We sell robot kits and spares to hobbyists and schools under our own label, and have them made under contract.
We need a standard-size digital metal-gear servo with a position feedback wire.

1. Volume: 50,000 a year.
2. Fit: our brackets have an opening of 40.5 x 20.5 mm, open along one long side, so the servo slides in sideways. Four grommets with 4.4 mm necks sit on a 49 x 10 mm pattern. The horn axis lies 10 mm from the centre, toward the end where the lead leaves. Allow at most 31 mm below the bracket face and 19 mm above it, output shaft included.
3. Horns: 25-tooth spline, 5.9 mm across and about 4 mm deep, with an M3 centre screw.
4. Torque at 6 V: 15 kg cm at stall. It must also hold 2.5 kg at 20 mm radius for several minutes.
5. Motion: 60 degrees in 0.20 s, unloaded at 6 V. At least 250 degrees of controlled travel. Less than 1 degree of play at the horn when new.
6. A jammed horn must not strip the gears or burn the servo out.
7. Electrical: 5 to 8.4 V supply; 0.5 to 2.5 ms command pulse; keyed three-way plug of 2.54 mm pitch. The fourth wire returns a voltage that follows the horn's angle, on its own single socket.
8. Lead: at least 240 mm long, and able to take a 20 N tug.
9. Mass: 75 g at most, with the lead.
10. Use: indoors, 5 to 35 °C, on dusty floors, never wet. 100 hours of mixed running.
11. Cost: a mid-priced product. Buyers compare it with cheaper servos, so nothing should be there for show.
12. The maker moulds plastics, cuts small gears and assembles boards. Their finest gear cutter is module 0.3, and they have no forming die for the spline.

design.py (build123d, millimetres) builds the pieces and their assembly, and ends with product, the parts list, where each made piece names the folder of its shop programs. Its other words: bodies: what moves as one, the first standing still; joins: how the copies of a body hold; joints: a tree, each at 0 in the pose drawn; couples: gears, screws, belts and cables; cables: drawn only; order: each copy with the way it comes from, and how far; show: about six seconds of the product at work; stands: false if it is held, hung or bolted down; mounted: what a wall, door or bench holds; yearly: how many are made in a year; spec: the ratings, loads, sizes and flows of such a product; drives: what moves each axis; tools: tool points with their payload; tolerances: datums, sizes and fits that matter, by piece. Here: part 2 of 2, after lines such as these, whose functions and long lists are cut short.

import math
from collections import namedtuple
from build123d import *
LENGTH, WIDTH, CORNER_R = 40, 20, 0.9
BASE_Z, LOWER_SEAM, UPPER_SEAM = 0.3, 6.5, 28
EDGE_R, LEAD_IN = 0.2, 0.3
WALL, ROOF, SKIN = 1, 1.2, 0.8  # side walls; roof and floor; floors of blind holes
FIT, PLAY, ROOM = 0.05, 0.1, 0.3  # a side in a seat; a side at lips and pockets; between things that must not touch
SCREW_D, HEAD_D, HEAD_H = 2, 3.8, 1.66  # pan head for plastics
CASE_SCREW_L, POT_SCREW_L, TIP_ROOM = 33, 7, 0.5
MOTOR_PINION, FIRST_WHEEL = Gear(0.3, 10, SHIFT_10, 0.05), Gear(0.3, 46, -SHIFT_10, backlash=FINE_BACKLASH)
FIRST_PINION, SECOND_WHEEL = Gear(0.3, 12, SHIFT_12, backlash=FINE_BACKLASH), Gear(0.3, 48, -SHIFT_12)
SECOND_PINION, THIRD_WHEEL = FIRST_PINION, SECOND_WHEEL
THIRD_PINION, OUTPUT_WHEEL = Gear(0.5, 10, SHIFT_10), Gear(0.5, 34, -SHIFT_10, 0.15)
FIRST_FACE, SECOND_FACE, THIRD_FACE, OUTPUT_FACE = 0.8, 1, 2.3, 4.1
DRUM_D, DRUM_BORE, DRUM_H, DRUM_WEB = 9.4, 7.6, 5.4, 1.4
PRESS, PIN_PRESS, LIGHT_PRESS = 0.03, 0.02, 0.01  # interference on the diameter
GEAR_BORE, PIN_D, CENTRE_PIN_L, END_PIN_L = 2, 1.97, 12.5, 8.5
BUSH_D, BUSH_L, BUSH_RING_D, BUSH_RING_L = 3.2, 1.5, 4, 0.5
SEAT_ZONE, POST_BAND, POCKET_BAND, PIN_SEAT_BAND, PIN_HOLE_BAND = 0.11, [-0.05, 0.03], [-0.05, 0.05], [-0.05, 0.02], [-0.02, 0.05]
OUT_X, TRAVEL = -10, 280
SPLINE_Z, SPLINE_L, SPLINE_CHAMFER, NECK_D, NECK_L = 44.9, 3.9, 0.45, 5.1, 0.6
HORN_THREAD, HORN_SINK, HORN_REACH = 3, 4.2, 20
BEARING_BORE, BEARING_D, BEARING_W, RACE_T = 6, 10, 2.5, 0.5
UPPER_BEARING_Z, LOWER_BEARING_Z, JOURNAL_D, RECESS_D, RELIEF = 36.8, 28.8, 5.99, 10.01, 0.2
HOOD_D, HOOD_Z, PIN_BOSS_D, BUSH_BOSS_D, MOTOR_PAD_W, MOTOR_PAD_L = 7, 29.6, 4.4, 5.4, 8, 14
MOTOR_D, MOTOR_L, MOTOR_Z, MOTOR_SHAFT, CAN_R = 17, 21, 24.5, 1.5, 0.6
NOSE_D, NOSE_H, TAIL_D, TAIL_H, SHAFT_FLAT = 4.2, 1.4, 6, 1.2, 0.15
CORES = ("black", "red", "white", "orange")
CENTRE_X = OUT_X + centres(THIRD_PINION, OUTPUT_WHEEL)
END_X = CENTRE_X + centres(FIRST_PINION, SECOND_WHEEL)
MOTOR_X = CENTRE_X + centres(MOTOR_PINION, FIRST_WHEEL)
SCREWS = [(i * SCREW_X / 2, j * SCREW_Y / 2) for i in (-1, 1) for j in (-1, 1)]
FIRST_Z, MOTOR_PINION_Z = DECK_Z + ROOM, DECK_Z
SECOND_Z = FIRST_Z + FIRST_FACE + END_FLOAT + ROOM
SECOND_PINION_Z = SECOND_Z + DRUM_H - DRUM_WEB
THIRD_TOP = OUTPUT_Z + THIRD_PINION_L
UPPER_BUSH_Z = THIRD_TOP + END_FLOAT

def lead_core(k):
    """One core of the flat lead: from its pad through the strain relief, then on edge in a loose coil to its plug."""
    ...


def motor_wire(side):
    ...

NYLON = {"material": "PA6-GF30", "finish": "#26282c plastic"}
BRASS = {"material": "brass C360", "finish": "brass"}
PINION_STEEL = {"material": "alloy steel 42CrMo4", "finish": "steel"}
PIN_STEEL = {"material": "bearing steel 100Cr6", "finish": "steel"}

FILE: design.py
MOTOR = {"bought": "brushed DC motor 17 x 21, 6 V, 16400 rpm, 1.25 ohm, 3.4 mN m per A, 9 mN m at 2.8 A", "finish": "zinc steel"}
POT = {"bought": "servo potentiometer 13 mm, 5k linear, 330 degrees, without stop"}
MR106 = {"bought": "ball bearing MR106 open 6 x 10 x 2.5", "material": "bearing steel 100Cr6", "finish": "steel"}
ABOVE, BELOW = [0, 0, 1], [0, 0, -1]


def spindle(name, x, z):
    return {"name": name, "type": "hinge", "on": "case", "moves": name, "at": [x, 0, z], "axis": ABOVE}


def stage(pinion_body, wheel_body, pinion, wheel, between):
    return {"follows": pinion_body, "drive": wheel_body, "ratio": -wheel.teeth / pinion.teeth, "between": between}


def put(*copies, way=ABOVE, travel=20):
    return {"put": list(copies), "from": way, "travel": travel}


def gear_seats(zero, *seats):
    """A case's seats as (x, diameter, height, band). The upper seam and the first two are its datums; all are placed from the first."""
    features = [{"at": [round(x + d / 2, 3), 0, round(z - zero, 3)], **({"size": band} if band else {})} for x, d, z, band in seats]
    for feature in features[1:]:
        feature["position"] = SEAT_ZONE
    return {"datums": [[0, (WIDTH - WALL) / 2, round(UPPER_SEAM - zero, 3)], features[0]["at"], features[1]["at"]], "features": features}


product = {
    "name": "Standard-size digital metal-gear servo with position feedback",
    "yearly": 50000,
    "pieces": {
        "Top case": {"folder": "top_case", **NYLON},
        "Middle case": {"folder": "middle_case", **NYLON},
        "Bottom cover": {"folder": "bottom_cover", **NYLON},
        "Label": {"folder": "label", "material": "PET", "finish": "#17181a plastic"},
        "Strain relief": {"folder": "strain_relief", "material": "TPU", "finish": "black rubber"},
        "Output gear": {"folder": "output_gear", **BRASS},
        "Coupler": {"folder": "coupler", "material": "acetal (POM)", "finish": "white plastic"},
        "First wheel": {"folder": "first_wheel", **BRASS},
        "Second wheel": {"folder": "second_wheel", **BRASS},
        "Third wheel": {"folder": "third_wheel", **BRASS},
        "Motor pinion": {"folder": "motor_pinion", **BRASS},
        "First pinion": {"folder": "first_pinion", **PINION_STEEL},
        "Second pinion": {"folder": "second_pinion", **PINION_STEEL},
        "Third pinion": {"folder": "third_pinion", **PINION_STEEL},
        "Centre pin": {"folder": "centre_pin", **PIN_STEEL},
        "End pin": {"folder": "end_pin", **PIN_STEEL},
        "Pin bush": {"folder": "pin_bush", **BRASS},
        "Control board": {"folder": "control_board", "material": "FR4", "finish": "green plastic"},
        "Case screw": {"bought": f"TAPPING {SCREW_D}x{CASE_SCREW_L}", "finish": "blackened steel"},
        "Potentiometer screw": {"bought": f"TAPPING {SCREW_D}x{POT_SCREW_L}", "finish": "zinc steel"},
        "Inner ring": {**MR106, "grams": 0.2},
        "Outer ring": {**MR106, "grams": 0.35},
        "Motor": {**MOTOR, "material": "steel DC01", "grams": 14},
        "Motor rotor": {**MOTOR, "material": "hardened shaft steel", "grams": 7},
        "Potentiometer": {**POT, "material": "PBT-GF30", "finish": "green plastic", "grams": 1.5},
        "Potentiometer shaft": {**POT, "material": "brass C360", "finish": "brass", "grams": 0.7},
        "Servo plug": {"bought": "keyed servo plug, 3 crimp contacts, 2.54 pitch, 3 A", "material": "PA6", "finish": "black plastic", "grams": 0.6},
        "Feedback socket": {"bought": "crimp socket, 1 contact, 2.54 pitch", "material": "PA6", "finish": "black plastic", "grams": 0.2},
    },
    "bodies": {
        "case": ["Middle case-1"],
        "output": ["Output gear-1", "Outer ring-1", "Inner ring-2", "Coupler-1", "Potentiometer shaft-1"],  # both rings are sliding fits and turn by friction
        "third gear": ["Third wheel-1", "Third pinion-1"],
        "second gear": ["Second wheel-1", "Second pinion-1"],
        "first gear": ["First wheel-1", "First pinion-1"],
        "rotor": ["Motor rotor-1", "Motor pinion-1"],
    },
    "joins": [
        ["First pinion-1", "First wheel-1", "press"],
        ["Second pinion-1", "Second wheel-1", "press"],
        ["Third pinion-1", "Third wheel-1", "press"],
        ["Motor rotor-1", "Motor pinion-1", "press"],
        ["Inner ring-1", "Middle case-1", "press"],
        ["Outer ring-2", "Top case-1", "press"],
        ["Coupler-1", "Output gear-1", "press"],
        ["Potentiometer shaft-1", "Coupler-1", "press"],
        ["Potentiometer-1", "Middle case-1", "press"],
        ["Centre pin-1", "Pin bush-1", "press"],
        ["End pin-1", "Middle case-1", "press"],
        ["Middle case-1", "Pin bush-1", "overmould"],
        ["Top case-1", "Pin bush-2", "overmould"],
        ["Motor-1", "Middle case-1", "glue"],
        ["Control board-1", "Potentiometer-1", "solder"],
        ["Label-1", "Top case-1", "glue"],
    ],
    "tolerances": {
        "Middle case": gear_seats(FIRST_Z, (OUT_X, BEARING_BORE + PRESS, LOWER_BEARING_Z + BEARING_W / 2, POST_BAND),
                                  (END_X, PIN_D - PIN_PRESS, (HOOD_Z + SECOND_PINION_Z) / 2, PIN_SEAT_BAND),
                                  (CENTRE_X, BUSH_D, FIRST_Z - BUSH_L / 2, None), (MOTOR_X, NOSE_D + 2 * FIT, MOTOR_Z + NOSE_H / 2, None)),
        "Top case": gear_seats(UPPER_BUSH_Z, (OUT_X, BEARING_D - PRESS, UPPER_BEARING_Z + BEARING_W / 2, POCKET_BAND),
                               (END_X, GEAR_BORE, HOOD_Z + END_PIN_L - LEAD_IN, PIN_HOLE_BAND), (CENTRE_X, BUSH_D, UPPER_BUSH_Z + BUSH_L / 2, None)),
    },
    "joints": [
        {**spindle("output", OUT_X, UPPER_BEARING_Z), "range": [-TRAVEL / 2, TRAVEL / 2]},  # set by the controller; there is no stop
        spindle("third gear", CENTRE_X, THIRD_TOP - THIRD_FACE),
        spindle("second gear", END_X, SECOND_Z + DRUM_H),
        spindle("first gear", CENTRE_X, FIRST_Z + FIRST_FACE),
        spindle("rotor", MOTOR_X, MOTOR_Z),
    ],
    "couples": [
        stage("third gear", "output", THIRD_PINION, OUTPUT_WHEEL, ["Third pinion-1", "Output gear-1"]),
        stage("second gear", "third gear", SECOND_PINION, THIRD_WHEEL, ["Second pinion-1", "Third wheel-1"]),
        stage("first gear", "second gear", FIRST_PINION, SECOND_WHEEL, ["First pinion-1", "Second wheel-1"]),
        stage("rotor", "first gear", MOTOR_PINION, FIRST_WHEEL, ["Motor pinion-1", "First wheel-1"]),
    ],
    # Free at 6 V: (6 V - 0.19 A x 1.65 ohm) / 3.4 mV s = 16000 rpm, or 383 degrees a second. The rated load takes 1.0 A.
    "drives": [{"joint": "output", "by": ["Motor-1", "Motor rotor-1"], "rated": 0.49, "peak": 1.52, "speed": 383, "brake": False}],
    "tools": [{"on": "Output gear-1", "at": [OUT_X, -HORN_REACH, SPLINE_Z], "payload_kg": 2.5}],  # the tip of the user's horn, which isn't drawn
    "stands": False,  # at work it is screwed down by its ears
    "mounted": ["Top case-1"],
    # Supply: 4 to 8.4 V from the host on the red and black cores; 0.19 A running free; stalled 2.2 A at 6 V and 1.5 A at 8.4 V, in pulses of 2.8 A.
    # Logic: 3.3 V, 10 mA, from the board's regulator, for the controller and the potentiometer.
    # Motor: through the two red wires from a bridge of four MOSFETs, which drives, coasts or brakes, and has no state that shorts the supply.
    # A resettable fuse of 2 A on the board is in the motor's line.
    # The controller's comparator watches the bridge's shunt and ends each pulse at 2.8 A, also in a reversal.
    # The controller switches the motor off for 20 s once it has drawn over 1.5 A for 2 s, and gives it a mean of 6 V at most.
    # Its watchdog resets it if it hangs, with the bridge off.
    # Potentiometer: soldered to the board; its wiper goes to the controller and, through 1k, to the orange core.
    # Command: a pulse of 0.5 to 2.5 ms on the white core, which is pulled low when open. There is no holding brake or stop input: the host cuts the supply.
    # The controller's firmware, loaded through the board's UPDI pad, is not part of this design
    "cables": [*map(lead_core, range(len(CORES))), motor_wire(-1), motor_wire(1)],
    "order": [
        {"put": ["Pin bush-1"]},  # each bush goes into the mould, and its case is moulded round it
        put("Middle case-1", way=BELOW),
        # The middle case lies on its head: nothing loose is on the deck, and the motor's glue cures with no gear in its way.
        {"group": "motor", "steps": [{"put": ["Motor-1", "Motor rotor-1"]}, put("Motor pinion-1")]},
        put("@motor", way=BELOW, travel=30),
        put("Potentiometer-1", "Potentiometer shaft-1", way=BELOW, travel=35),
        put("Potentiometer screw-1", way=BELOW, travel=25),
        # It stands upright: both pins are pressed in, and each gear drops straight on to its pin.
        put("Centre pin-1"),
        put("End pin-1"),
        {"group": "first gear", "steps": [{"put": ["First wheel-1"]}, put("First pinion-1")]},
        put("@first gear"),
        put("Inner ring-1", "Outer ring-1"),  # pressed on the post by its inner ring
        {"group": "output", "steps": [{"put": ["Output gear-1"]}, put("Coupler-1", way=BELOW)]},
        put("@output"),
        {"group": "second gear", "steps": [{"put": ["Second wheel-1"]}, put("Second pinion-1")]},
        put("@second gear"),
        {"group": "third gear", "steps": [{"put": ["Third wheel-1"]}, put("Third pinion-1", way=BELOW)]},
        put("@third gear"),  # then teeth and pins are greased; the grease is no piece
        {"group": "lid", "steps": [{"put": ["Pin bush-2"]}, put("Top case-1"), put("Inner ring-2", "Outer ring-2", way=BELOW)]},
        put("@lid", travel=25),
        # On its head again, held by the top case's ears.
        put("Control board-1", way=BELOW),
        put("Strain relief-1", way=BELOW),  # it comes moulded on the lead, which is soldered to the board
        put("Bottom cover-1", way=BELOW),
        put(*(f"Case screw-{k + 1}" for k in range(len(SCREWS))), way=BELOW, travel=40),
        put("Label-1"),
        put("Servo plug-1"),  # both plugs come crimped on the lead
        put("Feedback socket-1"),
    ],
    "show": [
        {"move": {"output": TRAVEL / 2}, "seconds": 1.5},
        {"move": {"output": -TRAVEL / 2}, "seconds": 2.5},
        {"move": {"output": 60}, "seconds": 1.5},
        {"move": {"output": 0}, "seconds": 0.7},
    ],
    "spec": {
        "grams": 64,  # with the lead and the grease, some 4 g
        "volts": 6,
        "watts": 6,  # turning under the rated load: 1.0 A at 6 V
        "mates": [["Output gear-1", "M3"]],
        "loads": [{"joint": "output", "newton_metres": 1.52},
                  {"on": "Output gear-1", "newtons": 76, "way": [1, 0, 0], "at": [OUT_X, 0, SPLINE_Z - SPLINE_L / 2]}],  # the horn's push at stall
    },
}
